Hand-over note, after my visit to the university group

The group studies how schoolchildren respond to a machine that walks towards them. They want a small biped humanoid robot with two arms and a friendly face, which they will assemble and program themselves. They need about 40 a year, because robots stay behind at partner schools. It has to be cheap, as every one comes out of the research grant.

What it must do:
- Walk forwards and turn on a flat table. No stairs, no load to carry.
- Raise each arm forwards and sideways to level, as a greeting.
- Notice a hand or a wall from 5 cm to 2 m ahead.
- Run half an hour on a charge, from a 7.4 V supply, at about 6 W average while walking. Charging overnight is fine.
- Stop all drives at one button.

What it must fit:
- Their carrying case: compartments 280 mm wide, 110 mm deep and 185 mm high, with the robot standing and its arms level.
- 400 g at most, so that a child can lift it and the full case stays portable.
- Their software, which runs on an Arduino Nano with mini USB. The port must be reachable with the robot closed. Commands come from tablets over Bluetooth.
- Their adapters: 10 to 20 V, plug 5.5 x 2.1 mm.

What it will suffer:
- Classrooms, and cases left in warm cars at up to 50 °C.
- Falls from a 0.75 m table. The battery must come through unharmed; other pieces may be replaced.
- A child's thumb on the face, up to 50 N.

A research assistant must be able to change the battery at a school with one screwdriver, leaving the rest of the wiring alone.

Our side: we are a small 3D printing workshop. There is no money for moulds at this volume, and pieces get little hand finishing. The group assembles at a desk with hand tools, so nothing may need a jig or a press beyond a vice.

## Design

**How it can walk without knees**

A flat table needs only two things from a leg: shift the weight sideways, then turn. A leg with hip roll, hip pitch, knee and two ankle axes takes ten servos for the pair. Rolling ankles under turning hips take four. The six extra servos add 6 x 11.9 = 71 g. My estimate for the simple robot is already about 350 g, so the kneed one passes 400 g before its extra links are counted. I choose ankle roll and hip yaw.

The hips stand 44 mm apart, so upright the weight lies 22 mm inside each ankle. The flat of the sole reaches only 14.7 mm inwards, so the robot must lean before it lifts a foot. One foot rolls 35° and pushes with its outer edge while the other ankle rolls 16°. The push alone leans the robot about 13°. With the mass about 60 mm above the ankles, it then lies 22·cos 13° − 60·sin 13° = 8 mm inside the standing ankle, which carries the lean on to 16°. The free foot rolls back to level, now 44·sin 16° = 12 mm up, and both hips turn.

**Eight small servos, and what they hold**

Two axes per arm bring the total to eight. Standard servos of about 40 g would weigh 320 g together, so I take 12 g micro servos with metal gears: 0.18 N m at stall, 500°/s, their own potentiometer and reducer.

- Ankle: at worst the full 400 g hangs 22 mm beside it, 3.9 N x 22 mm = 0.086 N m. That is under half of stall but above the 0.06 N m I allow for steady use, so the robot mustn't pause in mid-lean.
- Hip: scrubbing a loaded sole at friction 0.5 and a mean radius of 25 mm takes 0.05 N m.
- Arm: 21 g, even if it all sat at the tip 61 mm out, needs 0.013 N m.
- Shoulder: fork and arm, 33 g at 71 mm, need 0.023 N m.

There is no brake. Without power only gear friction holds the pose.

**A second bearing across ankles and arms**

With the weight on the toe, 38.4 mm ahead of the ankle's middle, a foot hung on the servo's bush alone would load that 4 mm bush with 3.9 x 58 / 4 = 57 N. A 4 mm steel pin opposite the shaft, 28.5 mm away, brings this down to 8 N on the pin and 4 N on the bush.

An open saddle for the pin would be easier to assemble. But with the weight on the heel the pin is pulled the other way by about 1.3 N, and a lifted foot hangs on it too. The bore must be closed, while the foot's front cheek is blind. So the bore sits in a small pivot block that hangs on the pin, slides into the leg and is locked by one screw. The arms use the same block.

Hips and shoulders run on the servo's own bush. At the hip a 10 mm deep pocket takes the leg's bending through the servo's case. The bush still sees 3.9 x 38.4 / 4 = 37 N with the weight on the toe; its wear is to be tested.

**A frame that carries, covers that only close**

Two half shells with servo mounts inside would need fewer pieces, but opening one would pull the joints apart. I use a ring-shaped frame that carries servos, battery, board, neck and leads. Chest and back are covers with 1 mm walls, and a 9.2 mm band of the frame shows between them.

The body is 85 mm wide, 70 mm high and 87.5 mm deep. The battery lies flat in a sleeve between hip and shoulder servos. A board lying flat above it would have only 5.5 mm between the sleeve's top and the shoulder servos, and a servo plug alone stands 14 mm. So the board stands upright behind the sleeve, facing back. This also brings the USB socket and charging jack to windows in the left wall.

**The face is the sensor**

An optical range chip is smaller, but would need dummy eyes beside it. The HC-SR04 ultrasonic ranger has two 16 mm cans at 26 mm pitch, which are the eyes, and it covers 2 to 400 cm. Its 45 mm board sets the head's width: 50 mm inside, 52 mm outside. The head is fixed.

A thumb on an eye presses the board against two rails on long gussets in the head base. I estimate 6 MPa across the print's layers there, still to be tested. At the neck the same 50 N acts 26.3 mm above the neck's foot, whose edge is 4.1 mm from the screws: 320 N, or 160 N on each of two 2 mm screws. That is the weakest link.

**Printed in ABS, hollow where it moves**

At 40 a year, mould cost rules out moulding. PLA prints more easily but softens not far above 50 °C and creeps under screws, so all printed pieces are ABS. Each gets a face to stand on: the frame its front, the covers their floors, the leg its top.

Feet and paddles are hollow with ribs at 10 mm pitch; ribs and skins are about 1 mm. The frame has cells too, but stays solid round its screws, which cut their own thread in it.

**Power**

A two-cell lithium polymer pack of 0.9 Ah holds 7.4 x 0.9 = 6.7 Wh, or 1.1 h at 6 W. Eight stalled servos draw 8 x 0.6 = 4.8 A from a 5 A converter at 5 V. Charging at 0.45 A takes a little over two hours. The latching switch in the back holds the main transistor on; releasing it cuts everything. An adapter in the jack does too, so the robot can't walk off on its cable.

With the switch under the body, stopping in mid-walk would mean reaching in behind the legs. So it sits in the back wall at half the body's height, over 30 mm clear of the arms, shut in by a small plate with two screws. Its button stands 3.6 mm out and travels 2.5 mm, so a flat hand on the back presses it. But with its mass over the ankles, a push at that height tips the robot over its toes from about 3.5 x 38.4 / 86.5 = 1.6 N, and the switch may need more. So the other hand holds the chest.

**Leads across moving joints**

Each ankle lead is tied to the leg and again to the frame, so only 42 mm between the ties moves. The hip's range takes 3 mm of that on the left and 1 mm on the right. Each arm lead leaves the paddle at the top, crosses the fork in an open slot and is tied there and in the frame, with its slack in the chest. A guard behind the sleeve keeps the leg leads off the board's pins.

**Assembly and the battery**

1. Neck and head go on the frame, with the head's leads dropped through the neck.
2. The ankle leads' ties are threaded, then hip and shoulder servos screwed in.
3. Pins are pressed in a vice. Legs, feet, forks and paddles follow; ankles and arms are closed by pivot screw and horn.
4. Leads are tied, and the board is fitted and plugged.
5. The switch is screwed into the back shell and plugged in. The shell hooks over the two sockets at 2.3° and swings shut.
6. Battery and chest go in last.

Three outside screws free the chest. The pack unplugs at a latching coupling beside it and slides out.

**Against the brief**

- Case: met. 254 of 280 mm wide with arms level, 166 of 185 mm high, 98.1 of 110 mm deep from toe to stop button.
- Mass: my first estimate was 310 g and the pieces point to about 350 g, without the small parts on the board. Met on paper against 400 g; to be weighed.
- Walking and turning: torque suffices; gait to be tested.
- Arms: met. Shoulders swing ±90°; arms go from 80° down to 30° above level.
- Sensing: met by the ranger's rating, 2 to 400 cm against 5 to 200 cm; to be tested on hands and clothing.
- Half an hour: met on paper, 1.1 h. The 6 W average is to be tested.
- Supply voltage, mini USB, Bluetooth and adapter plug: met. Charging from 10 to 20 V: to be tested on the first board.
- One stop button: to be tested with the board's cut-off. Its place is met: a hand reaches it from behind, clear of legs and arms. The push can tip the robot, so for now the other hand must hold the chest. That stays open: it needs a switch that works well under 1.6 N, or a button pressed downwards; to be tested in mid-walk.
- Fall: the 45 g pack brings 0.33 J. In a fall on the chest, foam should stop it within 6 mm of the 11 mm present. On its other sides the pack meets only the sleeve's smooth walls, without foam; the blow there is still to be worked out. To be tested.
- 50 N on the face: to be tested, neck screws first.
- 50 °C: met for the shape of the ABS pieces, which soften near 100 °C. Whether screws and pressed pins loosen by creep is to be tested warm; the battery's storage rating is to be checked.
- Battery change: met, three screws, but only with a slim driver: under 4 mm thick over 55 mm of its length, to pass beside the head and between the feet.
- Cost: not costed. Nothing needs a mould, but 47 tapping screws cost assembly time. Parts, printing and assembly must be priced before release.
- Desk assembly: met for the mechanical parts, with hand tools and a vice for the four pins. Who solders the carrier board, ranger and radio is still to be settled. Hand finishing is little: four pin holes reamed, twelve horn holes opened, four horn tips cut.

Weak spots that stay open:
- The feet stand 9.4 mm apart and can meet within the joints' ranges. Only the software's paired limits prevent it: 20° of toe-in with the ankles rolled alike, none with them rolled differently. The group writes that software, so I must hand these limits, and those for toe-out and tiptoe, over with the robot.
- Servo leads take one tight bend at the case on the way in; to be tried on the first servo.
- Servo plugs aren't keyed. Reversed, they do no harm.
- A knock on the back can press the button and start a robot that is off, so the software must wait for a command before it moves a servo. Against knocks in the carrying case, 6 mm of firm foam with a hole for the button should go behind the back: 94.5 + 6 = 100.5 mm of the 110 mm. It isn't in the model yet, and the group is still to be asked.
- A fall on the back lands on the button, which stands 1.1 mm out even when pressed home, and can break the switch. The back shell needs a rim a little over 1.1 mm high round the button, which is still to be drawn. After such a fall the stop must be tried before the robot walks again; if it fails, an adapter in the jack cuts the power.
- The coupling's cut-out is unchecked. Before the first frame is printed, I print its panel alone and try a real housing in it.

design.py (build123d, millimetres) builds the pieces and their assembly, and ends with product, the parts list, where each made piece names the folder of its shop programs. Its other words: bodies: what moves as one, the first standing still; joins: how the copies of a body hold; joints: a tree, each at 0 in the pose drawn; stops: copies that meet at the end of a range; cables: drawn only; order: each copy with the way it comes from, and how far; show: about six seconds of the product at work; yearly: how many are made in a year; spec: the ratings, loads, sizes and flows of such a product; drives: what moves each axis; tools: tool points with their payload; balances: it walks, flies, swims or balances. Part 1 of 2:

FILE: design.py
"""Small biped humanoid: a printed drum of a body, eight micro servos, an ultrasonic ranger for eyes."""
import math

from build123d import *


# ---- Axes: x to the robot's left, y to its back. Hips, shoulders and neck lie in the plane y = 0.
HIP_X = 22
LEG_TOP = 49
ANKLE_Z = 22
TORSO_Z = 86.5  # middle of the torso
SHOULDER_Z = 107
FORK_X = 44.4  # inner face of the shoulder fork
ARM_X, ARM_Z = 66, 97  # arm pivot
HEAD_Z = 123.5  # underside of the head
HIP_SWING, ANKLE_SWING, SHOULDER_SWING = 30, 35, 90
ARM_DOWN, ARM_UP = 80, 30
# The feet stand 9.4 apart, so the controller limits the legs in pairs too, by the sum of both hips' turn. With the ankles rolled alike:
# 20 degrees of toe-in, 40 of toe-out. Rolled differently: no toe-in, 20 of toe-out. Both on tiptoe: hips straight, 12 at each ankle.

FILAMENT = "ABS"

# ---- Fits and screws
PLAY = 0.2  # between printed pieces
PILOT, CLEAR, PILOT_DEPTH = 1.6, 2.3, 7  # for 2 mm tapping screws
BOSS_D, HEAD_ROOM, UNDER_HEAD = 5, 4.6, 2  # boss, counterbore, and the floor under a screw's head
HORN_PILOT, HORN_PILOT_DEPTH = 1.2, 4.5  # for 1.6 x 6 tapping screws
LEAD_IN = 0.4
CELL, SKIN = 10, 1  # thick pieces are hollow: pitch of their ribs, and thickness of ribs and skins

# ---- Micro servo. Its ears seat on z = 0, the output points to +z, the lead leaves at +x
SERVO_L, SERVO_W, SERVO_AXIS = 22.3, 11.8, 5.9  # case, and the output from its near end
SERVO_DOWN, SERVO_UP = 15.5, 6.8  # case below and above the ears' seat
EARS_L, EAR_T, EAR_PITCH, EAR_HOLE = 32, 2.5, 27.8, 2.2
COLLAR_D, COLLAR_H, BUMP_D, BUMP_X = 11.6, 4, 5.6, -6.6  # gear covers
SPLINE_D, SPLINE_H, SPLINE_TEETH = 4.8, 3, 21
SERVO_LEAD_Z = -11.5
SERVO_MID = SERVO_AXIS - SERVO_L / 2
EAR_HOLES = (SERVO_MID + EAR_PITCH / 2, SERVO_MID - EAR_PITCH / 2)
COLLAR_TOP = SERVO_UP + COLLAR_H
SPLINE_TOP = COLLAR_TOP + SPLINE_H
POCKET_L, POCKET_W, POCKET_CORNER = 23.8, 12.7, 1  # micro servo pocket, for cases up to 22.8 x 12.2
PILOT_WALL = 1  # between an ear screw's pilot and the pocket or its groove
POCKET_FAR = EAR_HOLES[1] + PILOT / 2 + PILOT_WALL
POCKET_MID, POCKET_NEAR = POCKET_FAR + POCKET_L / 2, POCKET_FAR + POCKET_L
LEAD_NOTCH_W, LEAD_GROOVE = 5, 2.5  # the lead's notch before the pilot, and the depth of its groove beside the pilot
PLUG_SLOT = 8.4  # passes a servo plug
LEAD_WINDOW = 4.5  # across the lead where it leaves the case
SERVO_TORQUE, SERVO_SPEED = 0.18, 500

# ---- Horns, in the servo's coordinates
HUB_D, HORN_T, HORN_ROOT_R, HORN_TIP_R, HORN_TAPER = 7, 2, 3.3, 2, 16
HORN_FACE = COLLAR_TOP + 2.6  # the arms' face toward the servo
HORN_BACK = HORN_FACE + HORN_T
HUB_START = COLLAR_TOP + 0.4
HORN_PLAY = 0.15
HIP_HORN_SCREW, SHOULDER_HORN_SCREW, CHEEK_HORN_SCREW = 7.5, 15, 11.5  # radii
SINGLE_HORN_TIP = 12.5

# ---- Cheeks of feet and forks, and the pivot opposite each servo shaft
CHEEK_T, CHEEK_EDGE = 4, 1.5
CHEEK_OFF = COLLAR_TOP + 0.7  # ears' seat to the rear cheek
PIN_D, PIN_L, PIN_RIDGES_D = 4, 8, 4.15  # ISO 8741 grooved pin, whose ridges bite into a hole of its own size
PIN_SEAT, PIN_BOSS_D, END_PLAY = 4.2, 9, 0.5
PIN_IN = 3.8  # length of pin in its pivot block
PIN_OUT = PIN_IN + END_PLAY
SHAFT_WAY = SPLINE_D + 0.4  # groove down which the spline enters the rear cheek
HORN_PAD_D, HORN_PAD_H = 4.8, 2.4  # behind the horn's screw

# ---- Leg, about the ankle axis
LINK_W, LINK_D, LINK_END = 16, 21.6, 15  # legs and paddles: width, depth, and round end beyond the axis
LEG_STEP, LEG_RAMP = 1, 2  # the front face steps back below the ankle
LEG_SLOT_Y, LEG_SLOT_TOP = (4.75, 9.25), -3.5
LEG_CHANNEL_W, LEG_CHANNEL_TOP = 4.6, -11  # lead's way to the slot

# ---- Pivot block, about the pin, from the link's front face. The cheeks are blind, so the pin's bore is a piece of its own
BLOCK_T, BLOCK_TAIL_X = 5, 6.9  # its thickness under the servo, and where its thick tail begins
BLOCK_TAIL_T = LINK_D + SERVO_LEAD_Z - LEAD_WINDOW / 2
BLOCK_SCREW = (9.5, 5.9, 4.6)  # under its screw's head
THIN_FLOOR_X = 6.3  # from here on the pocket's floor is thin

# ---- Foot, about the hip axis
FOOT_T, FOOT_EDGE, FOOT_CORNER = 6, 2.6, 8
FOOT_OUTLINE = [(-6.5, -41), (18.5, -41), (33.5, -21), (33.5, 11), (18.5, 31.5), (-6.5, 31.5), (-17.3, 15.5), (-17.3, -25)]
FOOT_CHEEK_R, FOOT_CHEEK_TOE, FOOT_CHEEK_Y, FOOT_BLEND = 6.5, 17.5, -12.8, 2.5
SOLE_T, FOOT_RIM, FOOT_CELLS_X = 0.8, 1.8, 8  # skin under the cells, wall round them, and their middle

# ---- Shoulder fork, about the shoulder axis at its inner face
FORK_H, FORK_BASE, FORK_TOP, FORK_GAP, FORK_R = 22, 6, 11, 34.5, 8
FORK_HORN_ANGLE = 25
FORK_LEAD_W, FORK_LEAD_Z = 3.4, 4.8  # slot in which the arm's lead is laid from above: its width and its floor
FORK_RELIEF_W, FORK_RELIEF = 6.5, 3  # where the lead runs, the base stands this far off the paddle's tail

# ---- Arm paddle, about its pivot
ARM_BACK_Y = FORK_GAP / 2 - CHEEK_OFF
ARM_LEAD_Y = ARM_BACK_Y + SERVO_LEAD_Z
ARM_TOP = [(38, 8), (49, 7.4), (57.6, 5.5)]
ARM_TIP = (61, 1.5)
ARM_PALM = [(56.6, -3), (46, -3.2), (38, -4.3), (29, -6.4), (20, -8)]
ARM_CELLS_X = 26.5  # middle of the first cell

# ---- Torso, about its middle
TORSO_W, TORSO_H = 85, 70
WALL = 1  # of the covers
CHEST_RIB_X, CHEST_RIB_H = 30, 2.8  # beyond the battery's ends
CHEST_Y, CHEST_R, CHEST_EDGE = -34, 52, 8
BACK_Y, BACK_END_Y = 53.5, 28.7  # the back's crown, and where it meets roof and floor
BAND_W, BAND_SUNK, BAND_CORNER = 9.2, 0.6, 2
FRAME_FRONT, FRAME_REAR = -11, 7.4  # ends of the lips
USB_Z, JACK_Z = -5.8, -21.8
USB_WINDOW = ((31, 36.5), (USB_Z - 4.3, USB_Z + 4.3))  # y and z; mini USB
JACK_WINDOW = ((18.3, 30.7), (JACK_Z - 5, JACK_Z + 5))  # y and z; 5.5 x 2.1 plug
MOUTH_X = TORSO_W / 2 - WALL / 2  # both sockets reach into their windows, so that a plug goes home before its grip meets the wall
BACK_SWING = 2.3  # the back shell hooks over them at this angle and swings shut
SHOULDER_OPENING, HIP_OPENING = 22, COLLAR_D + 1
ANKLE_LEAD_SLOT, SLOT_CORNER = (16, 15), 3  # width, and its rear end, which keeps the lead short of the board's pins
LIP_X, LIP_Z = TORSO_W / 2 - WALL - PLAY, TORSO_H / 2 - WALL - PLAY
HIP_SEAT = LEG_TOP + HORN_FACE - TORSO_Z
SHOULDER_SEAT, SHOULDER_UP = FORK_X - HORN_FACE, SHOULDER_Z - TORSO_Z
RIB, BOX_WALL, SHELF_Z, SIDE_TOP = 1.2, 1.6, 9.5, 31.5  # the frame's sides are open from the shelves up to SIDE_TOP
HIP_POCKET_DEPTH, HIP_GABLE_Y = 10, 5.5
SPAN = 11.6  # the frame's longest bridge with a free edge
CHEST_SCREWS = [(28.3, 1), (-28.3, 1), (0, -1)]  # x, and in the roof or the floor; driven from outside, beside the head and between the legs
CHEST_SCREW_Y, CHEST_SCREW_SUNK = -8.6, 1.8
CHEST_PAD_Z = TORSO_H / 2 - CHEST_SCREW_SUNK - UNDER_HEAD
WELL_D = 7  # round a sunk screw of a cover
ROOF_POSTS = [(s * 13, 30.2) for s in (1, -1)]
NECK_D = 17
NECK_SCREW_X, NECK_SUNK = 6, 1.2  # its two feet stand in a pocket of the frame
NECK_WAY = (6.4, 13.2, 1)  # passes a four-way JST XH plug

# ---- Battery, lying flat in a sleeve of the frame, and its coupling
BATTERY, BATTERY_ROOM = (55, 30, 13), 0.4  # with room on each side to swell
SLEEVE_FLOOR, SLEEVE_REAR, SLEEVE_REAR_W = -5.9, 8, 48
# Firm foam in the chest covers the battery's whole front, which squeezes it to 11. In a fall of 0.75 m it stops the pack within 6 mm, at 0.13 MPa.
PAD = (56, 13, 18)
COUPLING_AT = (-33.6, -3.2)  # x and z, in a panel beside the sleeve
COUPLING, COUPLING_OUT, COUPLING_PITCH = (9.9, 4.4, 16.9), 6, 3  # Micro-Fit 3.0, three ways: its housing, and how far it stands out of the panel
COUPLING_NOSE, COUPLING_GRIP = 6.1, 7.9
COUPLING_EARS, COUPLING_EAR, COUPLING_BARB = 13.9, (0.8, 2.6), 0.6  # across the slots of its sprung ears; an ear's thickness and width, and its hold on the panel
COUPLING_CATCH, COUPLING_HOOK = (1.4, 1.4, 3), 0.8  # the catch on its nose: width, height and length; and the hold of the plug's latch behind it

# ---- Carrier board. Its parts face backward: its x is the torso's -x, its y the torso's z. All
BOARD_W, BOARD_Y, BOARD_T, BOARD_FACE, BOARD_CORNER = 81, (-33, 12.1), 1.2, 19, 1
MODULE_T = 1.6  # the boards of ranger and controller
BOARD_PROP, POST_PILOT_DEPTH = 3, 8
BOARD_HOLE_X, BOARD_HOLE_UP, BOARD_HOLE_DOWN, BOARD_HOLE_D = 36.5, 7.5, -30.2, 2.2
BOARD_TAB, WIRE_NOTCH = (22, 19), (35, (-2.2, 3.5))  # the tab of the servo headers stands up between the shoulders
PITCH, PIN_SQUARE, TAIL, BAR, SOCKET_H, PLUG_H, LEAD_HOLE = 2.54, 0.64, 3, 2.5, 8.5, 14, 1  # 2.54 headers
GRIP = 0.03  # by which a socket's contact is narrower than its pin
NANO, NANO_ROWS, NANO_PINS = (43.2, 17.8), 15.24, 15
USB, USB_FRONT = (9.2, 7.7, 3.9), -23.4
RADIO, RADIO_AT = (27.5, 15), (1, -23)
JACK_FRONT, JACK_AXIS = -13.7, 6.5
NANO_AT, JACK_AT = (-MOUTH_X - USB_FRONT, USB_Z), (-MOUTH_X - JACK_FRONT, JACK_Z)
JACK_TABS = [(0, 0, 0), (-6, 0, 0), (-3, -4.7, 90)]
HEADER_Y, HEADER_STEP = 14.6, 4
SERVO_ORDER = ["left arm", "left shoulder", "left hip", "left ankle", "right ankle", "right hip", "right shoulder", "right arm"]
HEADER_X = {name: (k - 3.5) * HEADER_STEP for k, name in enumerate(SERVO_ORDER)}
XH = dict(pitch=2.5, pin=0.64, margin=2.45, y=(-3.4, 2.35), high=7, mated=9.8)  # JST XH
VH = dict(pitch=3.96, pin=1.14, margin=1.95, y=(-4.8, 3.7), high=9.4, mated=16.5)  # JST VH
SPEAKER_AT, RANGER_AT, SWITCH_AT, POWER_AT = (27, 7.6), (-24.8, 7.6), (23.5, -27.5), (31.4, -9.6)
BACK_SCREWS = ROOF_POSTS + [(s * BOARD_HOLE_X, BOARD_HOLE_DOWN) for s in (1, -1)]
BOARD_SCREWS = [(s * BOARD_HOLE_X, BOARD_HOLE_UP) for s in (1, -1)]

# ---- Fingers on the forks and behind the neck for the arms' leads, and bars on the legs and behind the hips for the ankles' leads
FINGER, FINGER_KNOB, FINGER_X = (3, 2, 5.2), 0.3, 7
TIE_W, TIE_T, TIE_HEAD = 2.5, 1, (5, 3.6, 4.7)
TIE_SLOT = (TIE_T + 1, TIE_W + 1)
LEG_BAR_OUT, LEG_BAR_Z = 1.2, 1  # how far the leg's bar stands out of its right side, and its middle above the ankle
GABLE_BAR_UP = 4.8  # the frame's bar, along the right slope of each gable
LEAD_GUARD = (12.5, 3.6)  # a rail behind the sleeve keeps the legs' leads off the board's pins: half its width, and the room under it, which passes a plug

# ---- Latching switch in the back wall, where a hand reaches it clear of legs and arms
SWITCH_X, SWITCH_Z, SWITCH_W, SWITCH_TRAVEL = -11, 0, 8, 2.5
PLUNGER_FOOT, PLUNGER_STEM, PLUNGER_TIP = (4, 3.5, 2.5), (2, 1.6, 2.5), (2.5, 2, 0.6)
SWITCH_ROW, SWITCH_TAIL, SWITCH_PLAY, SWITCH_LEDGE = 5, 3.5, 0.3, 0.9
SWITCH_SEAT, SWITCH_ROOM = BACK_Y - 2 * WALL, SWITCH_W + 2 * SWITCH_PLAY
SWITCH_FRONT = SWITCH_SEAT - SWITCH_W - SWITCH_PLAY  # of its box, on which the plate lies
SWITCH_BOX, SWITCH_SCREW_X = (SWITCH_ROOM + 2 * BOSS_D, SWITCH_ROOM + 2 * RIB), (SWITCH_ROOM + BOSS_D) / 2

# ---- Head, about the middle of its underside
HEAD_W, HEAD_R, HEAD_MID, JAW_R, HEAD_EDGE = 52, 22.5, 20, 32, 1.8
HEAD_FLOOR = 2
HEAD_WALL, HEAD_FLOOR_REAR = WALL, 16.4  # the shell's wall, and the floor's blunt rear edge
SMILE_LOW, SMILE_HIGH = 7.5, 11.8
EYE_PITCH, EYE_Z, CAN_D, CAN_BORE, CAN_L = 26, 22.5, 16, 12.2, 12.5  # HC-SR04
RANGER, RANGER_Y, RANGER_PINS_Z = (45, 20), -13.6, -8.7
CRYSTAL, CRYSTAL_Z = (11, 4.65, 3.5), 7.4  # HC-49S can at the ranger's upper edge
RAIL_X, RAIL_D, RAIL_TOP = 21.5, 2.6, 30  # rails behind the board's bare ends: outer side, depth and height
GUSSET_X, GUSSET_TOP, GUSSET_TOE = (16.8, 18.8), 3.5, 11.5  # their gussets, 0.8 inside the speaker: sides, depth at the top, and height under the board
TAIL_ROOM = (19.3, 1.4, 20)  # for a can's solder tail: its outer side, depth and floor
RANGER_STOP_X, RANGER_STOPS = 21, (5, 9.5)  # above and below the eyes, in the board's bare corners
EAR_Z, EAR_R, EAR_GROOVE_R, EAR_GROOVE_DEPTH = 23, 11.4, 1.7, 0.9
GRILLE_HOLE, GRILLE_RINGS = 1.2, ((1.7, 4), (3.9, 10), (6.1, 16), (8.2, 20))
SPEAKER_D, SPEAKER_RIM, SPEAKER_H, SPEAKER_SEAT, SPEAKER_RING = 20, 1.6, 4, 23.6, 22.8
HEAD_SCREW_X, HEAD_SCREW_Z, HEAD_SCREW_Y = 14, 5.5, 14
FLOOR_RIB_X, FLOOR_RIB_H = 8.6, 2.4

X, Y, Z = Vector(1, 0, 0), Vector(0, 1, 0), Vector(0, 0, 1)
SIDES = {"left": 1, "right": -1}
BOTTOM = (Align.CENTER, Align.CENTER, Align.MIN)
CUT = Mode.SUBTRACT


def both(size, middle=0):
    return middle - size / 2, middle + size / 2


def block(xs, ys, zs, mode=Mode.ADD):
    """A box between three pairs of limits."""
    with Locations(tuple(sum(pair) / 2 for pair in (xs, ys, zs))):
        Box(*(abs(b - a) for a, b in (xs, ys, zs)), mode=mode)


def rod(start, way, d, length, mode=Mode.ADD):
    """A boss, or with CUT a hole, from start along way."""
    with Locations(Plane(start, z_dir=way)):
        Cylinder(d / 2, length, align=BOTTOM, mode=mode)


def cone(start, way, d0, d1, mode=Mode.ADD):
    """A 45 degree pad or lead-in."""
    with Locations(Plane(start, z_dir=way)):
        Cone(d0 / 2, d1 / 2, abs(d0 - d1) / 2, align=BOTTOM, mode=mode)


def across(y):
    """The plane at y whose x and y are the robot's x and z; its normal points forward."""
    return Plane.XZ.offset(-y)


def tangent(point, centre, radius, side):
    """Where a line from point touches a circle."""
    dx, dy = point[0] - centre[0], point[1] - centre[1]
    angle = math.atan2(dy, dx) + side * math.acos(radius / math.hypot(dx, dy))
    return centre[0] + radius * math.cos(angle), centre[1] + radius * math.sin(angle)


# ---- Where each servo sits in the piece that carries it or that it turns
ANKLE_SERVO = Plane((0, LINK_D / 2, 0), x_dir=-Z, z_dir=Y)
ARM_SERVO = Plane((0, ARM_BACK_Y, 0), x_dir=-X, z_dir=Y)
HIP_HORN = Plane((0, 0, LEG_TOP - ANKLE_Z + HORN_FACE), x_dir=Y, z_dir=-Z)
FOOT_HORN = Plane((0, LINK_D / 2, ANKLE_Z), x_dir=-Z, z_dir=Y)
SHOULDER_HORN = Plane((-HORN_FACE, 0, 0), x_dir=Y, z_dir=X)
FORK_PIVOT = (ARM_X - FORK_X, ARM_Z - SHOULDER_Z)
FORK_HORN_WAY = Vector(-math.cos(math.radians(FORK_HORN_ANGLE)), 0, math.sin(math.radians(FORK_HORN_ANGLE)))
FORK_HORN = Plane((FORK_PIVOT[0], ARM_BACK_Y, FORK_PIVOT[1]), x_dir=FORK_HORN_WAY, z_dir=Y)
COUPLING_SEAT = Plane((COUPLING_AT[0], FRAME_FRONT, COUPLING_AT[1]), x_dir=Z, z_dir=-Y)


def horn_outline(tips, grow=0):
    """A horn's hub and its tapered arms, whose round tips lie at these x."""
    with BuildSketch() as outline:
        Circle(HUB_D / 2 + grow)
        for tip in tips:
            root, end = HORN_ROOT_R + grow, HORN_TIP_R + grow
            corners = [(0, -root), (tip, -end), (tip, end), (0, root)]
            Polygon(*corners[:: 1 if tip > 0 else -1], align=None)
            with Locations((tip, 0)):
                Circle(end)
    return outline.sketch


def lead_groove(seat, side, depth):
    # The lead goes in ahead of its servo. It leaves the case into a notch, which leaves it 1.9 with the case held to the far end,
    # and runs on round the ear screw's pilot into a groove at that side
    wall, floor, edge = PILOT / 2 + PILOT_WALL, POCKET_NEAR + LEAD_GROOVE, POCKET_W / 2
    nose, flank = EAR_HOLES[0] - wall, wall * math.tan(math.radians(22.5))
    corners = [(0, -LEAD_NOTCH_W / 2), (nose, -LEAD_NOTCH_W / 2), (nose, flank), (floor, flank + floor - nose), (floor, edge), (0, edge)]
    with BuildSketch() as groove:
        Polygon(*[(x, side * y) for x, y in corners][::side], align=None)
    extrude(seat * groove.sketch, amount=-depth, mode=CUT)


def servo_pocket(seat, side=1):
    # pocket for a micro servo's case, with the pilots of its ear screws
    with BuildSketch() as opening:
        with Locations((POCKET_MID, 0)):
            RectangleRounded(POCKET_L, POCKET_W, POCKET_CORNER)
    extrude(seat * opening.sketch, amount=-SERVO_DOWN - END_PLAY, mode=CUT)
    lead_groove(seat, side, LEAD_WINDOW / 2 - SERVO_LEAD_Z)
    for x in EAR_HOLES:
        rod(seat.from_local_coords((x, 0, 0)), -seat.z_dir, PILOT, PILOT_DEPTH, CUT)


def pivot_seat(seat):
    front = seat.offset(-LINK_D)
    # beside the pivot the pocket's floor is thin
    with Locations(front * Pos(-THIN_FLOOR_X, 0, RIB)):
        Box(-POCKET_FAR - THIN_FLOOR_X, POCKET_W, LINK_D / 2, align=(Align.MAX, Align.CENTER, Align.MIN), mode=CUT)
    # slot for the pivot block, which its screw draws against one wall; the servo's plug and lead are laid in through it first
    with BuildSketch() as slot:
        with Locations((LINK_END / 2, -PLAY / 2)):
            SlotCenterToCenter(LINK_END, PLUG_SLOT + PLAY)
    extrude(front * slot.sketch, amount=BLOCK_TAIL_T + PLAY, mode=CUT)
    with Locations(front * Pos(LINK_END, 0, 0)):  # blunts the slot's lips
        Box(4 * SKIN, LINK_W, BLOCK_TAIL_T + PLAY, align=BOTTOM, mode=CUT)
    rod(front.from_local_coords(BLOCK_SCREW), -front.y_dir, CLEAR, BLOCK_SCREW[1], CUT)
    rod(front.from_local_coords(BLOCK_SCREW), front.y_dir, HEAD_ROOM, LINK_W, CUT)


def tie_finger(root):
    # a knob at its tip keeps the tie on
    with Locations(root):
        Box(*FINGER, align=BOTTOM)
    with Locations(root.offset(FINGER[2] - SKIN)):
        Box(FINGER[0] + 2 * FINGER_KNOB, FINGER[1], SKIN, align=BOTTOM)


def tie_bar(root):
    # a bar between two slots, through which a tie is drawn
    with Locations(root.offset(FINGER[2] / 2)):
        Box(FINGER[0] + 2 * TIE_SLOT[0], 2 * FINGER[1], TIE_SLOT[1], mode=CUT)
        Box(*FINGER)


def neck_way(z, depth):
    with BuildSketch() as way:
        RectangleRounded(*NECK_WAY)
    extrude(Plane.XY.offset(z) * way.sketch, amount=-depth, mode=CUT)


def single_horn_seat(servo, way):
    # in a rear cheek: the horn's recess, its hub's bore, its screw's pilot, and the groove along which the spline comes in
    extrude(servo.offset(HORN_FACE) * horn_outline([SINGLE_HORN_TIP], HORN_PLAY), amount=CHEEK_T, mode=CUT)
    inside = servo.from_local_coords((0, 0, CHEEK_OFF))
    rod(inside, Y, HUB_D + 2 * HORN_PLAY, CHEEK_T, CUT)
    with Locations(Plane(inside, x_dir=way, z_dir=Y)):
        Box(LINK_END, SHAFT_WAY, SPLINE_TOP + PLAY - CHEEK_OFF, align=(Align.MIN, Align.CENTER, Align.MIN), mode=CUT)
    rod(servo.from_local_coords((CHEEK_HORN_SCREW, 0, HORN_FACE)), -Y, HORN_PILOT, 2 * HORN_PILOT_DEPTH, CUT)


def pin_hole(x, y, z):
    # blind, reamed hole for the pivot pin
    rod((x, y, z), -Y, PIN_D, PIN_L - PIN_OUT, CUT)
    cone((x, y, z), -Y, PIN_D + 2 * LEAD_IN, PIN_D, CUT)


def make_pivot_block():
    """The closed bearing of an ankle's or an arm's pin. It is hung on the pin, the link slides over it, and a screw locks it."""
    r = LINK_W / 2
    with BuildPart() as pivot:
        with BuildSketch():
            with Locations((LINK_END / 2, 0)):
                SlotCenterToCenter(LINK_END, PLUG_SLOT)
            with Locations((LINK_END / 2 - r, 0)):
                SlotOverall(LINK_END + LINK_W, LINK_W, mode=Mode.INTERSECT)
        extrude(amount=BLOCK_TAIL_T)
        block((-r, BLOCK_TAIL_X), both(LINK_W), (BLOCK_T, BLOCK_TAIL_T), CUT)
        rod((0, 0, 0), Z, PIN_SEAT, BLOCK_T, CUT)
        cone((0, 0, 0), Z, PIN_SEAT + 2 * LEAD_IN, PIN_SEAT, CUT)
        rod(BLOCK_SCREW, -Y, PILOT, LINK_W, CUT)
    return pivot.part


# ======== Legs and feet
LEG_BAR = Plane((FINGER[1] / 2 - LEG_BAR_OUT - LINK_W / 2, LINK_D / 2 + TIE_SLOT[0] + FINGER[0] / 2, LEG_BAR_Z - FINGER[2] / 2), x_dir=Y, z_dir=Z)


def make_leg_block():
    r, front, top = LINK_W / 2, -LINK_D / 2, LEG_TOP - ANKLE_Z
    with BuildPart() as leg:
        with BuildSketch(Plane.XZ):
            with Locations((0, r - LINK_END)):
                Circle(r)
                Rectangle(LINK_W, top + LINK_END - r, align=(Align.CENTER, Align.MIN))
        extrude(amount=LINK_D / 2, both=True)
        with BuildSketch(Plane.YZ):
            Polygon((front, LEG_RAMP), (front, -LINK_END), (front + LEG_STEP, -LINK_END), (front + LEG_STEP, -LEG_RAMP), align=None)
        extrude(amount=r, both=True, mode=CUT)
        # slot round the lower end, in which the lead comes out; the ear screw's boss crosses it
        with BuildPart(mode=CUT):
            block(both(LINK_W), LEG_SLOT_Y, (-LINK_END, LEG_SLOT_TOP))
            block(both(BOSS_D), LEG_SLOT_Y, (LEG_CHANNEL_TOP, LEG_SLOT_TOP), CUT)
        servo_pocket(ANKLE_SERVO)
        pivot_seat(ANKLE_SERVO)
        # window for the lead and for the hip screw's driver, and the channel to the slot
        block(both(PLUG_SLOT), both(HEAD_ROOM + 1), (-LINK_END, 0), CUT)
        block(both(PLUG_SLOT + 2 * LEAD_IN), both(HEAD_ROOM + 1), (-LINK_END, LEG_CHANNEL_TOP - 2), CUT)
        block(both(LEG_CHANNEL_W), (0, LEG_SLOT_Y[0]), (-LINK_END, LEG_CHANNEL_TOP), CUT)
        for s in (1, -1):  # cells beside the screws
            block((s * (HEAD_ROOM / 2 + SKIN), s * (r - RIB)), both(LINK_D - 2 * RIB), (SKIN - POCKET_FAR, top - HORN_T - SKIN), CUT)
        # saddle on the rear edge, to which the lead is tied; its slope prints without supports and catches nothing
        with BuildSketch(Plane.YZ.offset(-r - LEG_BAR_OUT)):
            root, bar, (low, high) = LEG_SLOT_Y[1], LEG_BAR.origin.Y + FINGER[0] / 2, both(FINGER[2] + SKIN, LEG_BAR_Z)
            Polygon((root, low), (bar, low), (bar, high), (root, high + bar - root), align=None)
            with Locations((-front + TIE_SLOT[0] / 2, LEG_BAR_Z)):
                Rectangle(*TIE_SLOT, mode=CUT)
        extrude(amount=FINGER[1])
        # hip horn
        extrude(HIP_HORN.offset(HORN_FACE) * horn_outline([HORN_TAPER, -HORN_TAPER], HORN_PLAY), amount=HORN_T, mode=CUT)
        rod((0, 0, 0), Z, HEAD_ROOM, top, CUT)
        for s in (1, -1):
            rod((0, s * HIP_HORN_SCREW, top - HORN_T), -Z, HORN_PILOT, HORN_PILOT_DEPTH, CUT)
    return leg.part


def make_left_foot():
    axis, rear = (0, ANKLE_Z), LINK_D / 2 + CHEEK_OFF
    boss = -LINK_D / 2 - END_PLAY
    with BuildPart() as foot:
        with BuildSketch() as sole:
            Polygon(*FOOT_OUTLINE, align=None)
            fillet(sole.vertices(), FOOT_CORNER)
        extrude(amount=FOOT_T)
        fillet(foot.edges().group_by(Axis.Z)[0] + foot.edges().group_by(Axis.Z)[-1], FOOT_EDGE)
        with BuildSketch(Plane.XY.offset(SOLE_T)):  # cells
            with Locations((FOOT_CELLS_X, 0)):
                with GridLocations(CELL, 0, 5, 1):
                    Rectangle(CELL - SKIN, 10 * CELL)
            add(offset(sole.sketch, -FOOT_RIM, mode=Mode.PRIVATE), mode=Mode.INTERSECT)
        extrude(amount=FOOT_T - SOLE_T - SKIN, mode=CUT)
        for y in (FOOT_CHEEK_Y, rear + CHEEK_T):
            with BuildPart() as cheek:
                with BuildSketch(across(y)) as side:
                    with BuildLine():
                        shoulder = tangent((FOOT_CHEEK_TOE, FOOT_T), axis, FOOT_CHEEK_R, 1)
                        Polyline((-FOOT_CHEEK_R, ANKLE_Z), (-FOOT_CHEEK_R, FOOT_T), (FOOT_CHEEK_TOE, FOOT_T), shoulder)
                        ThreePointArc(shoulder, (0, ANKLE_Z + FOOT_CHEEK_R), (-FOOT_CHEEK_R, ANKLE_Z))
                    make_face()
                extrude(amount=CHEEK_T, dir=-Y)
                fillet([e for face in cheek.faces().filter_by(Axis.Y) for e in face.edges() if e.center().Z > FOOT_T + 1], CHEEK_EDGE)
            with BuildPart():  # the cheek's front blends into the plate
                extrude(side.sketch, amount=CHEEK_T + FOOT_BLEND, dir=-Y)
                with BuildSketch(Plane.YZ):
                    with Locations((y - CHEEK_T - FOOT_BLEND, FOOT_T + FOOT_BLEND)):
                        Rectangle(FOOT_BLEND + CHEEK_T / 2, FOOT_BLEND, align=(Align.MIN, Align.MAX))
                        Circle(FOOT_BLEND, mode=CUT)
                extrude(amount=FOOT_CHEEK_TOE, both=True, mode=Mode.INTERSECT)
        # ribs behind the pin and behind the horn's screw
        rod((0, FOOT_CHEEK_Y, ANKLE_Z), Y, PIN_BOSS_D, boss - FOOT_CHEEK_Y)
        block(both(PIN_BOSS_D), (FOOT_CHEEK_Y, boss), (FOOT_T, ANKLE_Z))
        block(both(PIN_BOSS_D), (rear - HORN_PAD_H, rear), (FOOT_T, ANKLE_Z - CHEEK_HORN_SCREW + HORN_PAD_D / 2))
        pin_hole(0, boss, ANKLE_Z)
        single_horn_seat(FOOT_HORN, Z)
    return foot.part


def make_right_foot():
    return mirror(make_left_foot(), Plane.YZ)


# ======== Shoulders and arms
def fork_finger(s):
    return Plane((s * FORK_BASE, ARM_LEAD_Y, FORK_LEAD_Z - FINGER[1] / 2), x_dir=s * Y, z_dir=s * X)


def make_left_fork():
    half, (px, pz) = FORK_H / 2, FORK_PIVOT
    boss = ARM_BACK_Y - LINK_D - END_PLAY
    with BuildPart() as fork:
        with BuildSketch(Plane.XZ):
            with BuildLine():
                over = tangent((FORK_TOP, half), FORK_PIVOT, FORK_R, -1)
                under = tangent((FORK_BASE, -half), FORK_PIVOT, FORK_R, 1)
                Polyline(over, (FORK_TOP, half), (0, half), (0, -half), (FORK_BASE, -half), under)
                ThreePointArc(under, (px + FORK_R, pz), over)
            make_face()
        extrude(amount=FORK_GAP / 2 + CHEEK_T, both=True)
        fillet([e for k in (0, -1) for e in fork.edges().group_by(Axis.Y)[k] if e.center().X > 1], CHEEK_EDGE)
        block((FORK_BASE, px + FORK_R + 1), both(FORK_GAP), both(2 * FORK_H), CUT)
        # pads behind the pin and behind the horn's screw
        cone((px, -FORK_GAP / 2, pz), Y, PIN_BOSS_D + FORK_GAP + 2 * boss, PIN_BOSS_D)
        cone(FORK_HORN.from_local_coords((CHEEK_HORN_SCREW, 0, CHEEK_OFF)), -Y, HORN_PAD_D + 2 * HORN_PAD_H - 1, HORN_PAD_D - 1)
        pin_hole(px, boss, pz)
        single_horn_seat(FORK_HORN, X)
        # shoulder horn
        extrude(SHOULDER_HORN.offset(HORN_FACE) * horn_outline([HORN_TAPER, -HORN_TAPER], HORN_PLAY), amount=HORN_T, mode=CUT)
        rod((0, 0, 0), X, HEAD_ROOM, FORK_BASE, CUT)
        for s in (1, -1):
            rod((HORN_T, s * SHOULDER_HORN_SCREW, 0), X, HORN_PILOT, FORK_BASE - HORN_T, CUT)
        for up in (1, -1):  # pockets in the inner face, behind the lead
            block((0, FORK_BASE - RIB), (ARM_LEAD_Y + FORK_RELIEF_W / 2 + RIB, FORK_GAP / 2 - SKIN), (up * (HUB_D / 2 + RIB), up * (half - RIB)), CUT)
        # the arm's lead crosses the base high above the paddle's tail, tied to a finger; under it the base is relieved
        block((0, FORK_BASE), both(FORK_LEAD_W, ARM_LEAD_Y), (FORK_LEAD_Z, half), CUT)
        tie_finger(fork_finger(1))
        rod((px, ARM_LEAD_Y - FORK_RELIEF_W / 2, pz), Y, 2 * (LINK_END + FORK_RELIEF), FORK_RELIEF_W, CUT)
    return fork.part


def make_right_fork():
    return mirror(make_left_fork(), Plane.YZ)


def make_left_paddle():
    r = LINK_W / 2
    with BuildPart() as paddle:
        with BuildSketch(across(ARM_BACK_Y)) as side:
            with BuildLine():
                ThreePointArc((r - LINK_END, -r), (-LINK_END, 0), (r - LINK_END, r))
                Line((r - LINK_END, r), ARM_TOP[0])
                back = Spline(*ARM_TOP, tangents=((1, 0), (1, -0.35)))
                Spline(ARM_TOP[-1], ARM_TIP, ARM_PALM[0], tangents=(back % 1, (-1, 0)), tangent_scalars=(1.1, 1.1))
                Spline(*ARM_PALM, tangents=((-1, 0), (-1, 0)))
                Line(ARM_PALM[-1], (r - LINK_END, -r))
            make_face()
        extrude(amount=LINK_D, dir=-Y)
        with BuildSketch(across(ARM_BACK_Y - SKIN)):  # cells in the blade
            with Locations((ARM_CELLS_X, 0)):
                with GridLocations(CELL, 0, 4, 1, align=(Align.MIN, Align.CENTER)):
                    Rectangle(CELL - SKIN, LINK_W)
            for shift in (Pos(0, SKIN), Pos(0, -SKIN), Pos(-3 * SKIN, 0)):
                add(shift * side.sketch_local, mode=Mode.INTERSECT)
        extrude(amount=LINK_D - 2 * SKIN, dir=-Y, mode=CUT)
        # cell under the outer ear's screw
        block((SKIN - POCKET_FAR, ARM_CELLS_X - (CELL + SKIN) / 2), (ARM_BACK_Y - LINK_D + SKIN, ARM_BACK_Y - PILOT_DEPTH - SKIN), both(POCKET_W), CUT)
        servo_pocket(ARM_SERVO)
        pivot_seat(ARM_SERVO)
        # window for the lead; it runs out at the top, so that the lead rises clear of the fork's base
        block((-LINK_END, POCKET_CORNER - POCKET_NEAR), both(LEAD_WINDOW, ARM_LEAD_Y), (-PLUG_SLOT / 2, r), CUT)
    return paddle.part


def make_right_paddle():
    return mirror(make_left_paddle(), Plane.YZ)


# ======== Torso
def shoulder_seat(s):
    return Plane((s * SHOULDER_SEAT, 0, SHOULDER_UP), x_dir=-Y, z_dir=s * X)


def hip_seat(s):
    return Plane((s * HIP_X, 0, HIP_SEAT), x_dir=s * X, z_dir=-Z)


def hip_pocket_outline(grow):
    """Closed behind by a gable, whose slopes take the case's rear corners and print without supports."""
    end = POCKET_L / 2
    half = [(end, -POCKET_W / 2), (end, HIP_GABLE_Y), (SPAN / 2, HIP_GABLE_Y + end - SPAN / 2)]
    with BuildSketch() as outline:
        Polygon(*half, *[(-x, y) for x, y in half[::-1]], align=None)
        if grow:
            offset(amount=grow, kind=Kind.INTERSECTION)
    return outline.sketch


def frame_finger(s):
    return Plane((s * FINGER_X, NECK_D / 2, SHOULDER_UP + (POCKET_W + FINGER[1]) / 2), x_dir=X, z_dir=Y)


def frame_bar(s):
    """In the wall of a hip pocket's gable, above the leg's saddle."""
    slope = (X + Y).normalized()
    inside = Vector(s * (HIP_X + POCKET_MID) - POCKET_L / 2, HIP_GABLE_Y, HIP_SEAT + (HIP_POCKET_DEPTH - FINGER[2]) / 2) + slope * GABLE_BAR_UP
    return Plane(inside + Z.cross(slope) * FINGER[1] / 2, x_dir=slope, z_dir=Z)


def post_top(x, z):
    """The back shell seats on the posts at the roof; the board lies on the others."""
    return BOARD_FACE if (x, z) in ROOF_POSTS else BOARD_FACE - BOARD_T


def make_torso_frame():
    # a ring whose band shows between the covers
    inner_x, inner_z = LIP_X - RIB, LIP_Z - RIB
    band_x, band_z = TORSO_W / 2 - BAND_SUNK, TORSO_H / 2 - BAND_SUNK
    hip_in, hip_out = both(POCKET_L, HIP_X + POCKET_MID)
    hip_end, hip_side, hip_top = hip_out + BOSS_D, POCKET_W / 2 + BOX_WALL, HIP_SEAT + HIP_POCKET_DEPTH
    sleeve_x, sleeve_roof = BATTERY[0] / 2 + BATTERY_ROOM, SLEEVE_FLOOR + BATTERY[2] + 2 * BATTERY_ROOM
    ring, ears, (low, high) = (FRAME_FRONT, FRAME_REAR), both(EARS_L + 0.5, -SERVO_MID), both(POCKET_W, SHOULDER_UP)
    with BuildPart() as frame:
        block(both(2 * band_x), both(BAND_W), both(2 * band_z))
        fillet(frame.edges().filter_by(Axis.Y), BAND_CORNER)
        chamfer(frame.edges().group_by(Axis.Y)[0] + frame.edges().group_by(Axis.Y)[-1], band_x - LIP_X)
        with BuildPart() as lips:
            block(both(2 * LIP_X), ring, both(2 * LIP_Z))
            fillet(lips.edges().filter_by(Axis.Y), BAND_CORNER - band_x + LIP_X)
            chamfer(lips.edges().group_by(Axis.Y)[0] + lips.edges().group_by(Axis.Y)[-1], LEAD_IN)
        block(both(2 * inner_x), ring, both(2 * inner_z), CUT)
        # the hip servos go in through the floor, into closed pockets in a beam whose two decks run from side to side
        block(both(2 * hip_end), (-POCKET_W / 2, FRAME_REAR), (-band_z, -inner_z), CUT)
        block(both(2 * hip_end), ring, (HIP_SEAT, hip_top))
        for zs in ((HIP_SEAT, HIP_SEAT + RIB), (hip_top - RIB, hip_top)):
            block(both(2 * inner_x), ring, zs)
        for s in (1, -1):
            for x0, x1, y in ((0, hip_in - 2 * RIB, -BOSS_D / 2), (hip_in, hip_out, -hip_side), (hip_out + LEAD_GROOVE + RIB, hip_end, -BOSS_D / 2)):  # cells
                block((s * x0, s * x1), (FRAME_FRONT, y), (HIP_SEAT + RIB, hip_top - RIB), CUT)
            for grow, mode in ((BOX_WALL, Mode.ADD), (0, CUT)):
                extrude(Pos(s * (HIP_X + POCKET_MID), 0, HIP_SEAT) * hip_pocket_outline(grow), amount=HIP_POCKET_DEPTH, mode=mode)
            lead_groove(hip_seat(s), s, HIP_POCKET_DEPTH)
            tie_bar(frame_bar(s))
            for x in EAR_HOLES:
                rod(hip_seat(s).from_local_coords((x, 0, 0)), Z, PILOT, PILOT_DEPTH, CUT)
        # sleeve that holds the battery on five smooth faces; it stands on that beam and hangs from the shelves
        with BuildPart() as sleeve:
            block(both(2 * (sleeve_x + RIB)), (FRAME_FRONT, SLEEVE_REAR + RIB), (SLEEVE_FLOOR - BOX_WALL, sleeve_roof + RIB))
            block(both(2 * sleeve_x), (FRAME_FRONT, SLEEVE_REAR), (SLEEVE_FLOOR, sleeve_roof), CUT)
            chamfer(sleeve.edges().filter_by(Axis.X).filter_by_position(Axis.Y, SLEEVE_REAR - PLAY, SLEEVE_REAR + PLAY), (sleeve_roof - SLEEVE_FLOOR - SPAN) / 2)
            chamfer(sleeve.faces().sort_by(Axis.Y)[0].inner_wires().edges(), LEAD_IN)
            for s in (1, -1):
                block((s * SLEEVE_REAR_W / 2, s * (sleeve_x + RIB)), (SLEEVE_REAR, SLEEVE_REAR + RIB), both(TORSO_H), CUT)
        block(both(RIB), ring, (hip_top, SLEEVE_FLOOR - BOX_WALL))
        # prop behind the board, where the servos' plugs are pushed on
        prop, under_guard = (sleeve_roof + RIB - BOARD_PROP, sleeve_roof + RIB), SLEEVE_REAR + RIB + LEAD_GUARD[1]
        with BuildPart():  # the guard of the legs' leads crosses it
            block(both(2 * LEAD_GUARD[0]), (SLEEVE_REAR + RIB, under_guard + RIB), prop)
            block(both(2 * (LEAD_GUARD[0] - RIB)), (SLEEVE_REAR, under_guard), prop, CUT)
        block(both(BOARD_PROP), (SLEEVE_REAR, BOARD_FACE - BOARD_T), prop)
        # panel for the battery's coupling, with the Micro-Fit cut-out: the housing, slots for its ears, and a notch for its catch
        block((-inner_x, -sleeve_x - RIB), (FRAME_FRONT, FRAME_FRONT + BOX_WALL), (hip_top, SHELF_Z))
        with Locations(COUPLING_SEAT):
            Box(COUPLING[0] + 2 * PLAY, COUPLING[1] + 2 * PLAY, 2 * BOX_WALL, mode=CUT)
            Box(COUPLING_EARS, COUPLING_EAR[1] + 2 * LEAD_IN, 2 * BOX_WALL, mode=CUT)
            Box(COUPLING_CATCH[0] + 2 * LEAD_IN, COUPLING[1] / 2 + COUPLING_CATCH[1] + LEAD_IN, 2 * BOX_WALL, align=(Align.CENTER, Align.MIN, Align.CENTER), mode=CUT)
        # block under the neck
        block(both(NECK_D), (FRAME_FRONT, NECK_D / 2), (high, inner_z))
        block(both(NECK_D - 2 * RIB), (FRAME_FRONT, -NECK_D / 2), (high + RIB, inner_z), CUT)
        for s in (1, -1):
            # box for the shoulder servo, hung from the roof and tied to the sleeve and the side by a shelf
            block((s * (SHOULDER_SEAT - PILOT_DEPTH), s * SHOULDER_SEAT), ears, (low - BOX_WALL, high + BOX_WALL))
            block((s * (SHOULDER_SEAT - RIB), s * SHOULDER_SEAT), ring, (SHELF_Z, inner_z))
            block((s * sleeve_x, s * inner_x), ring, (SHELF_Z - BOX_WALL, SHELF_Z))
            # a second skin from the neck's block to that box makes a girder of the roof
            block((s * (NECK_D / 2 - RIB), s * SHOULDER_SEAT), ring, (high, high + RIB))
            block((s * inner_x, s * band_x), ring, (SHELF_Z, SIDE_TOP), CUT)
            servo_pocket(shoulder_seat(s), s)
            tie_finger(frame_finger(s))
            rod((s * NECK_SCREW_X, 0, band_z), -Z, PILOT, band_z - high, CUT)
        # posts for the board and the back shell, each tied to the ring or to a shelf
        for x, z in BOARD_SCREWS + BACK_SCREWS:
            top = post_top(x, z)
            foot = 0 if (x, z) in ROOF_POSTS else FRAME_FRONT  # those at the roof stand between the girder's skins
            rod((x, foot, z), Y, BOSS_D, top - foot)
            if (x, z) in BACK_SCREWS:
                block(both(BOSS_D, x), (foot, FRAME_REAR), (high, inner_z) if z > 0 else (-inner_z, z))
            rod((x, top, z), -Y, PILOT, POST_PILOT_DEPTH, CUT)
        # seats of the chest's screws, and notches in the lip for its pads
        for x, up in CHEST_SCREWS:
            block(both(BOSS_D if up > 0 else 2 * hip_in, x), (FRAME_FRONT, -POCKET_W / 2), (high, CHEST_PAD_Z) if up > 0 else (-inner_z, HIP_SEAT))
            block(both(WELL_D + 2 * PLAY, x), (FRAME_FRONT, CHEST_SCREW_Y + WELL_D / 2 + PLAY), (up * CHEST_PAD_Z, up * band_z), CUT)
            rod((x, CHEST_SCREW_Y, up * CHEST_PAD_Z), -up * Z, PILOT, PILOT_DEPTH, CUT)
        # pocket for the neck's feet, and the way of the head's leads
        with BuildSketch(Plane.XY.offset(band_z)):
            Circle(NECK_D / 2 + PLAY / 2)
            Rectangle(2 * NECK_D, BAND_W - PLAY, mode=Mode.INTERSECT)
        extrude(amount=-NECK_SUNK, mode=CUT)
        neck_way(band_z, band_z - high)
    return frame.part


def chest_drum(inset):
    """The drum from which the chest is cut, about x."""
    with BuildPart() as drum:
        with BuildSketch() as section:
            with Locations((0, CHEST_Y + inset)):
                Rectangle(TORSO_W - 2 * inset, CHEST_R - inset, align=(Align.CENTER, Align.MIN))
            fillet(section.vertices().group_by(Axis.Y)[0], CHEST_EDGE - inset)
        revolve(axis=Axis((0, CHEST_Y + CHEST_R, 0), X))
    return drum.part.rotate(Axis((0, CHEST_Y + CHEST_R, 0), X), 180)


def cover_openings():
    # half of each opening round a servo's output
    rod((-TORSO_W, 0, SHOULDER_UP), X, SHOULDER_OPENING, 2 * TORSO_W, CUT)
    for s in (1, -1):
        rod((s * HIP_X, 0, -TORSO_H / 2), Z, HIP_OPENING, WALL, CUT)


def make_chest_cover():
    with BuildPart() as chest:
        add(chest_drum(0))
        block(both(2 * TORSO_W), (2 * CHEST_Y, -BAND_W / 2), both(TORSO_H), Mode.INTERSECT)
        with BuildPart(mode=CUT):
            add(chest_drum(WALL))
            block(both(2 * TORSO_W), (2 * CHEST_Y, 0), both(TORSO_H - 2 * WALL), Mode.INTERSECT)
            for x, up in CHEST_SCREWS:  # pads
                rod((x, CHEST_SCREW_Y, up * CHEST_PAD_Z), up * Z, WELL_D, TORSO_H, CUT)
            with BuildPart(mode=CUT):  # two ribs against a thumb's push, clear of the battery and its foam
                for x in both(2 * CHEST_RIB_X):
                    block(both(RIB, x), (CHEST_Y, 0), both(TORSO_H))
                add(chest_drum(WALL + CHEST_RIB_H), mode=CUT)
        for x, up in CHEST_SCREWS:
            rod((x, CHEST_SCREW_Y, up * CHEST_PAD_Z), up * Z, CLEAR, UNDER_HEAD, CUT)
            rod((x, CHEST_SCREW_Y, up * TORSO_H / 2), -up * Z, HEAD_ROOM, CHEST_SCREW_SUNK, CUT)
        cover_openings()
    return chest.part


def back_profile(inset):
    """The back from the side: a parabola between roof and floor."""
    half, bulge = TORSO_H / 2, BACK_Y - BACK_END_Y
    end, crown = BACK_END_Y - inset * math.hypot(1, 2 * bulge / half), BACK_Y - inset
    with BuildSketch(Plane.YZ) as profile:
        with BuildLine():
            Polyline((end, half), (0, half), (0, -half), (end, -half))
            Bezier((end, -half), (2 * crown - end, 0), (end, half))
        make_face()
        with Locations((BAND_W / 2, 0)):
            Rectangle(2 * BACK_Y, TORSO_H - 2 * inset, align=(Align.MIN, Align.CENTER), mode=Mode.INTERSECT)
    return profile.sketch

def make_back_shell():
    floor = WALL - TORSO_H / 2
    with BuildPart() as back:
        extrude(back_profile(0), amount=TORSO_W / 2, both=True)
        with BuildPart(mode=CUT):
            extrude(back_profile(WALL), amount=TORSO_W / 2 - WALL, both=True)
            for x, z in BACK_SCREWS:  # screw wells, webbed to roof and floor
                rod((x, BOARD_FACE, z), Y, WELL_D, BACK_Y, CUT)
                block(both(BOSS_D, x), (BOARD_FACE, BACK_Y), (z, math.copysign(TORSO_H / 2, z)), CUT)
            # box for the switch, on two ribs that grow out of the wall below it and print without supports
            block(both(SWITCH_BOX[0], SWITCH_X), (SWITCH_FRONT, BACK_Y), both(SWITCH_BOX[1], SWITCH_Z), CUT)
            for s in (1, -1):
                block(both(BOSS_D, SWITCH_X + s * SWITCH_SCREW_X), (SWITCH_FRONT, BACK_Y), (-TORSO_H / 2, SWITCH_Z), CUT)
        for x, z in BACK_SCREWS:
            rod((x, BOARD_FACE, z), Y, CLEAR, UNDER_HEAD, CUT)
            rod((x, BOARD_FACE + UNDER_HEAD, z), Y, HEAD_ROOM, BACK_Y, CUT)
        for ys, zs in (USB_WINDOW, JACK_WINDOW):
            block((TORSO_W / 2 - WALL, TORSO_W / 2), ys, zs, CUT)
        cover_openings()
        with BuildSketch(Plane.XY.offset(floor)):  # slots for the ankles' leads, under their ties
            with Locations(*[(round(frame_bar(s).origin.X), 0) for s in (1, -1)]):
                RectangleRounded(ANKLE_LEAD_SLOT[0], 2 * ANKLE_LEAD_SLOT[1], SLOT_CORNER)
        extrude(amount=-WALL, mode=CUT)
        # the switch goes in from inside, its plunger through the wall, and a plate shuts it in
        block(both(SWITCH_ROOM, SWITCH_X), (0, SWITCH_SEAT), both(SWITCH_ROOM, SWITCH_Z), CUT)
        block(both(PLUNGER_FOOT[0] + 2 * SWITCH_PLAY, SWITCH_X), (0, 2 * BACK_Y), both(PLUNGER_FOOT[1] + 2 * SWITCH_PLAY, SWITCH_Z), CUT)
        for s in (1, -1):
            rod((SWITCH_X + s * SWITCH_SCREW_X, SWITCH_FRONT, SWITCH_Z), Y, PILOT, PILOT_DEPTH, CUT)
    return back.part


def make_switch_plate():
    """Shuts the switch into the back shell. Its slot is open above, so that it goes on over the finished lead."""
    edge = SWITCH_W / 2 - SWITCH_LEDGE
    with BuildPart() as plate:
        block(both(SWITCH_BOX[0]), both(SWITCH_BOX[1]), (0, UNDER_HEAD))
        block((-edge, edge), (-edge, SWITCH_BOX[1]), (0, UNDER_HEAD), CUT)
        for s in (1, -1):
            rod((s * SWITCH_SCREW_X, 0, 0), Z, CLEAR, UNDER_HEAD, CUT)
    return plate.part


# ======== Neck and head
NECK_H = HEAD_Z - TORSO_Z - TORSO_H / 2 - PLAY  # the round part, which clears the covers
NECK_FOOT = HEAD_Z - TORSO_Z - TORSO_H / 2 + BAND_SUNK + NECK_SUNK  # down into the frame's band


def make_neck_post():
    with BuildPart() as neck:
        rod((0, 0, 0), -Z, NECK_D, NECK_FOOT)
        for s in (1, -1):
            block(both(NECK_D), (s * (BAND_W / 2 - PLAY), s * NECK_D), (-NECK_FOOT, -NECK_H), CUT)
        chamfer(neck.edges().group_by(Axis.Z)[0], 0.3)
        neck_way(0, NECK_FOOT)
        for s in (1, -1):
            rod((s * NECK_SCREW_X, 0, 0), -Z, CLEAR, NECK_FOOT, CUT)
    return neck.part


def head_profile(inset):
    """The head from the side: a half circle above, two flatter arcs below, run on past the underside."""
    r, low = HEAD_R - inset, -HEAD_FLOOR
    chin = HEAD_R - JAW_R + math.sqrt((JAW_R - inset) ** 2 - (HEAD_MID - low) ** 2)
    with BuildSketch(Plane.YZ) as profile:
        with BuildLine():
            ThreePointArc((r, HEAD_MID), (0, HEAD_MID + r), (-r, HEAD_MID))
            for s in (1, -1):
                TangentArc((s * r, HEAD_MID), (s * chin, low), tangent=(0, -1))
            Line((-chin, low), (chin, low))
        make_face()
    return profile.sketch


def head_skin():
    with BuildPart() as skin:
        extrude(head_profile(0), amount=HEAD_W / 2, both=True)
        fillet(skin.edges().filter_by(GeomType.CIRCLE), HEAD_EDGE)
        split(bisect_by=Plane.XY, keep=Keep.TOP)
    return skin.part


def chin_room(gap):
    """What belongs to the head base: the floor, and the front wall up to the smile."""
    half = HEAD_W / 2 + 1
    with BuildPart() as room:
        with BuildSketch(Plane.XZ):
            with BuildLine():
                Polyline((-half, SMILE_HIGH + gap), (-half, 0), (half, 0), (half, SMILE_HIGH + gap))
                ThreePointArc((half, SMILE_HIGH + gap), (0, SMILE_LOW + gap), (-half, SMILE_HIGH + gap))
            make_face()
        extrude(amount=JAW_R)
        extrude(head_profile(HEAD_FLOOR + gap), amount=HEAD_W, both=True, mode=CUT)
        block(both(2 * half), both(2 * JAW_R), (-1, HEAD_FLOOR))
    return room.part


def make_head_base():
    behind, boss_top = RANGER_Y + MODULE_T + HORN_PLAY, HEAD_SCREW_Z + BOSS_D / 2
    (inner, outer), toe = GUSSET_X, behind + HEAD_FLOOR - GUSSET_TOE
    with BuildPart() as base:
        add(head_skin())
        add(chin_room(0), mode=Mode.INTERSECT)
        chamfer(base.edges().filter_by(GeomType.BSPLINE).sort_by(Axis.Y)[:3], LEAD_IN)  # the smile's front edge
        chamfer(base.edges().group_by(Axis.Z)[0], 0.5)
        block(both(HEAD_W), (HEAD_FLOOR_REAR, HEAD_R), (0, HEAD_FLOOR), CUT)
        neck_way(HEAD_FLOOR, HEAD_FLOOR)
        for s in (1, -1):
            # a rail behind the ranger, on a gusset that runs from the chin to the screw's boss and takes a push on the eye
            with BuildPart():
                with BuildSketch():
                    plan = [(inner, toe), (outer, toe), (RAIL_X, behind), (RAIL_X, behind + RAIL_D), (outer, behind + RAIL_D + RAIL_X - outer), (outer, HEAD_SCREW_Y), (inner, HEAD_SCREW_Y)]
                    Polygon(*[(s * x, y) for x, y in plan][::s], align=None)
                extrude(amount=RAIL_TOP)
                with BuildSketch(Plane.YZ):
                    Polygon((toe, HEAD_FLOOR), (HEAD_SCREW_Y, HEAD_FLOOR), (HEAD_SCREW_Y, boss_top), (behind + GUSSET_TOP, RAIL_TOP),
                            (behind + 1, RAIL_TOP), (behind, RAIL_TOP - 2), (behind, GUSSET_TOE), align=None)
                extrude(amount=HEAD_W, both=True, mode=Mode.INTERSECT)
                extrude(head_profile(HEAD_WALL), amount=HEAD_W, both=True, mode=Mode.INTERSECT)
                block((s * inner, s * TAIL_ROOM[0]), (behind, behind + TAIL_ROOM[1]), (TAIL_ROOM[2], RAIL_TOP), CUT)
            # lips that centre the shell, the bosses of its screws, and ribs from these past the neck
            lip = HEAD_W / 2 - HEAD_WALL - PLAY
            with BuildSketch(Plane.XZ):
                Polygon(*[(s * lip, HEAD_FLOOR), (s * lip, HEAD_FLOOR + 1.5), (s * (lip - LEAD_IN), HEAD_FLOOR + 2), (s * (lip - HEAD_WALL), HEAD_FLOOR + 2), (s * (lip - HEAD_WALL), HEAD_FLOOR)][::s], align=None)
            extrude(amount=NECK_D / 2, both=True)
            block(both(BOSS_D + 1, s * HEAD_SCREW_X), (HEAD_SCREW_Y - PILOT_DEPTH - RIB, HEAD_SCREW_Y), (HEAD_FLOOR, boss_top))
            block((s * FLOOR_RIB_X, s * (HEAD_SCREW_X - BOSS_D / 2)), both(2 * HEAD_SCREW_Y), (HEAD_FLOOR, HEAD_FLOOR + FLOOR_RIB_H))
            rod((s * HEAD_SCREW_X, HEAD_SCREW_Y, HEAD_SCREW_Z), -Y, PILOT, PILOT_DEPTH, CUT)
            rod((s * NECK_SCREW_X, 0, 0), Z, CLEAR, HEAD_FLOOR, CUT)
    return base.part


GRILLE = [(r * math.sin(2 * math.pi * k / n), EAR_Z + r * math.cos(2 * math.pi * k / n)) for r, n in GRILLE_RINGS for k in range(n)]


def make_head_shell():
    with BuildPart() as shell:
        add(head_skin())
        with BuildPart(mode=CUT) as hollow:
            extrude(head_profile(HEAD_WALL), amount=HEAD_W / 2 - HEAD_WALL, both=True)
            fillet(hollow.edges().filter_by(GeomType.CIRCLE), HEAD_EDGE - HEAD_WALL)  # the wall keeps its thickness round the edges
            # stops in front of the ranger's corners, rings behind the ears, and screw wells
            for s in (1, -1):
                for up in (1, -1):
                    block(both(2, s * RANGER_STOP_X), (-HEAD_R, RANGER_Y), [EYE_Z + up * z for z in RANGER_STOPS], CUT)
                rod((s * SPEAKER_RING, 0, EAR_Z), s * X, 2 * (EAR_R + EAR_GROOVE_R), HEAD_W / 2 - HEAD_WALL - SPEAKER_RING, CUT)
                block(both(HEAD_ROOM + 2 * WALL, s * HEAD_SCREW_X), (HEAD_SCREW_Y, HEAD_R), (0, HEAD_SCREW_Z + HEAD_ROOM / 2 + WALL), CUT)
        add(chin_room(HORN_PLAY), mode=CUT)
        for s in (1, -1):
            rod((s * EYE_PITCH / 2, RANGER_Y, EYE_Z), -Y, CAN_D + 2 * PLAY, CAN_L, CUT)
            rod((0, 0, EAR_Z), s * X, SPEAKER_D + 2 * HORN_PLAY, SPEAKER_SEAT, CUT)
            rod((0, 0, EAR_Z), s * X, SPEAKER_D - SPEAKER_RIM, HEAD_W / 2 - HEAD_WALL, CUT)
            with Locations(Plane((s * (HEAD_W / 2 + EAR_GROOVE_R - EAR_GROOVE_DEPTH), 0, EAR_Z), z_dir=X)):
                Torus(EAR_R, EAR_GROOVE_R, mode=CUT)
            rod((s * HEAD_SCREW_X, HEAD_SCREW_Y, HEAD_SCREW_Z), Y, CLEAR, UNDER_HEAD, CUT)
            rod((s * HEAD_SCREW_X, HEAD_SCREW_Y + UNDER_HEAD, HEAD_SCREW_Z), Y, HEAD_ROOM, HEAD_R, CUT)
        with BuildSketch(Plane.YZ):
            with Locations(*GRILLE):
                Circle(GRILLE_HOLE / 2)
        extrude(amount=HEAD_W, both=True, mode=CUT)
    return shell.part


# ======== Carrier board
def row(count, pitch, at=(0, 0), upright=False):
    """Pins in a row about a point."""
    steps = [(k - (count - 1) / 2) * pitch for k in range(count)]
    return [(at[0], at[1] + t) if upright else (at[0] + t, at[1]) for t in steps]
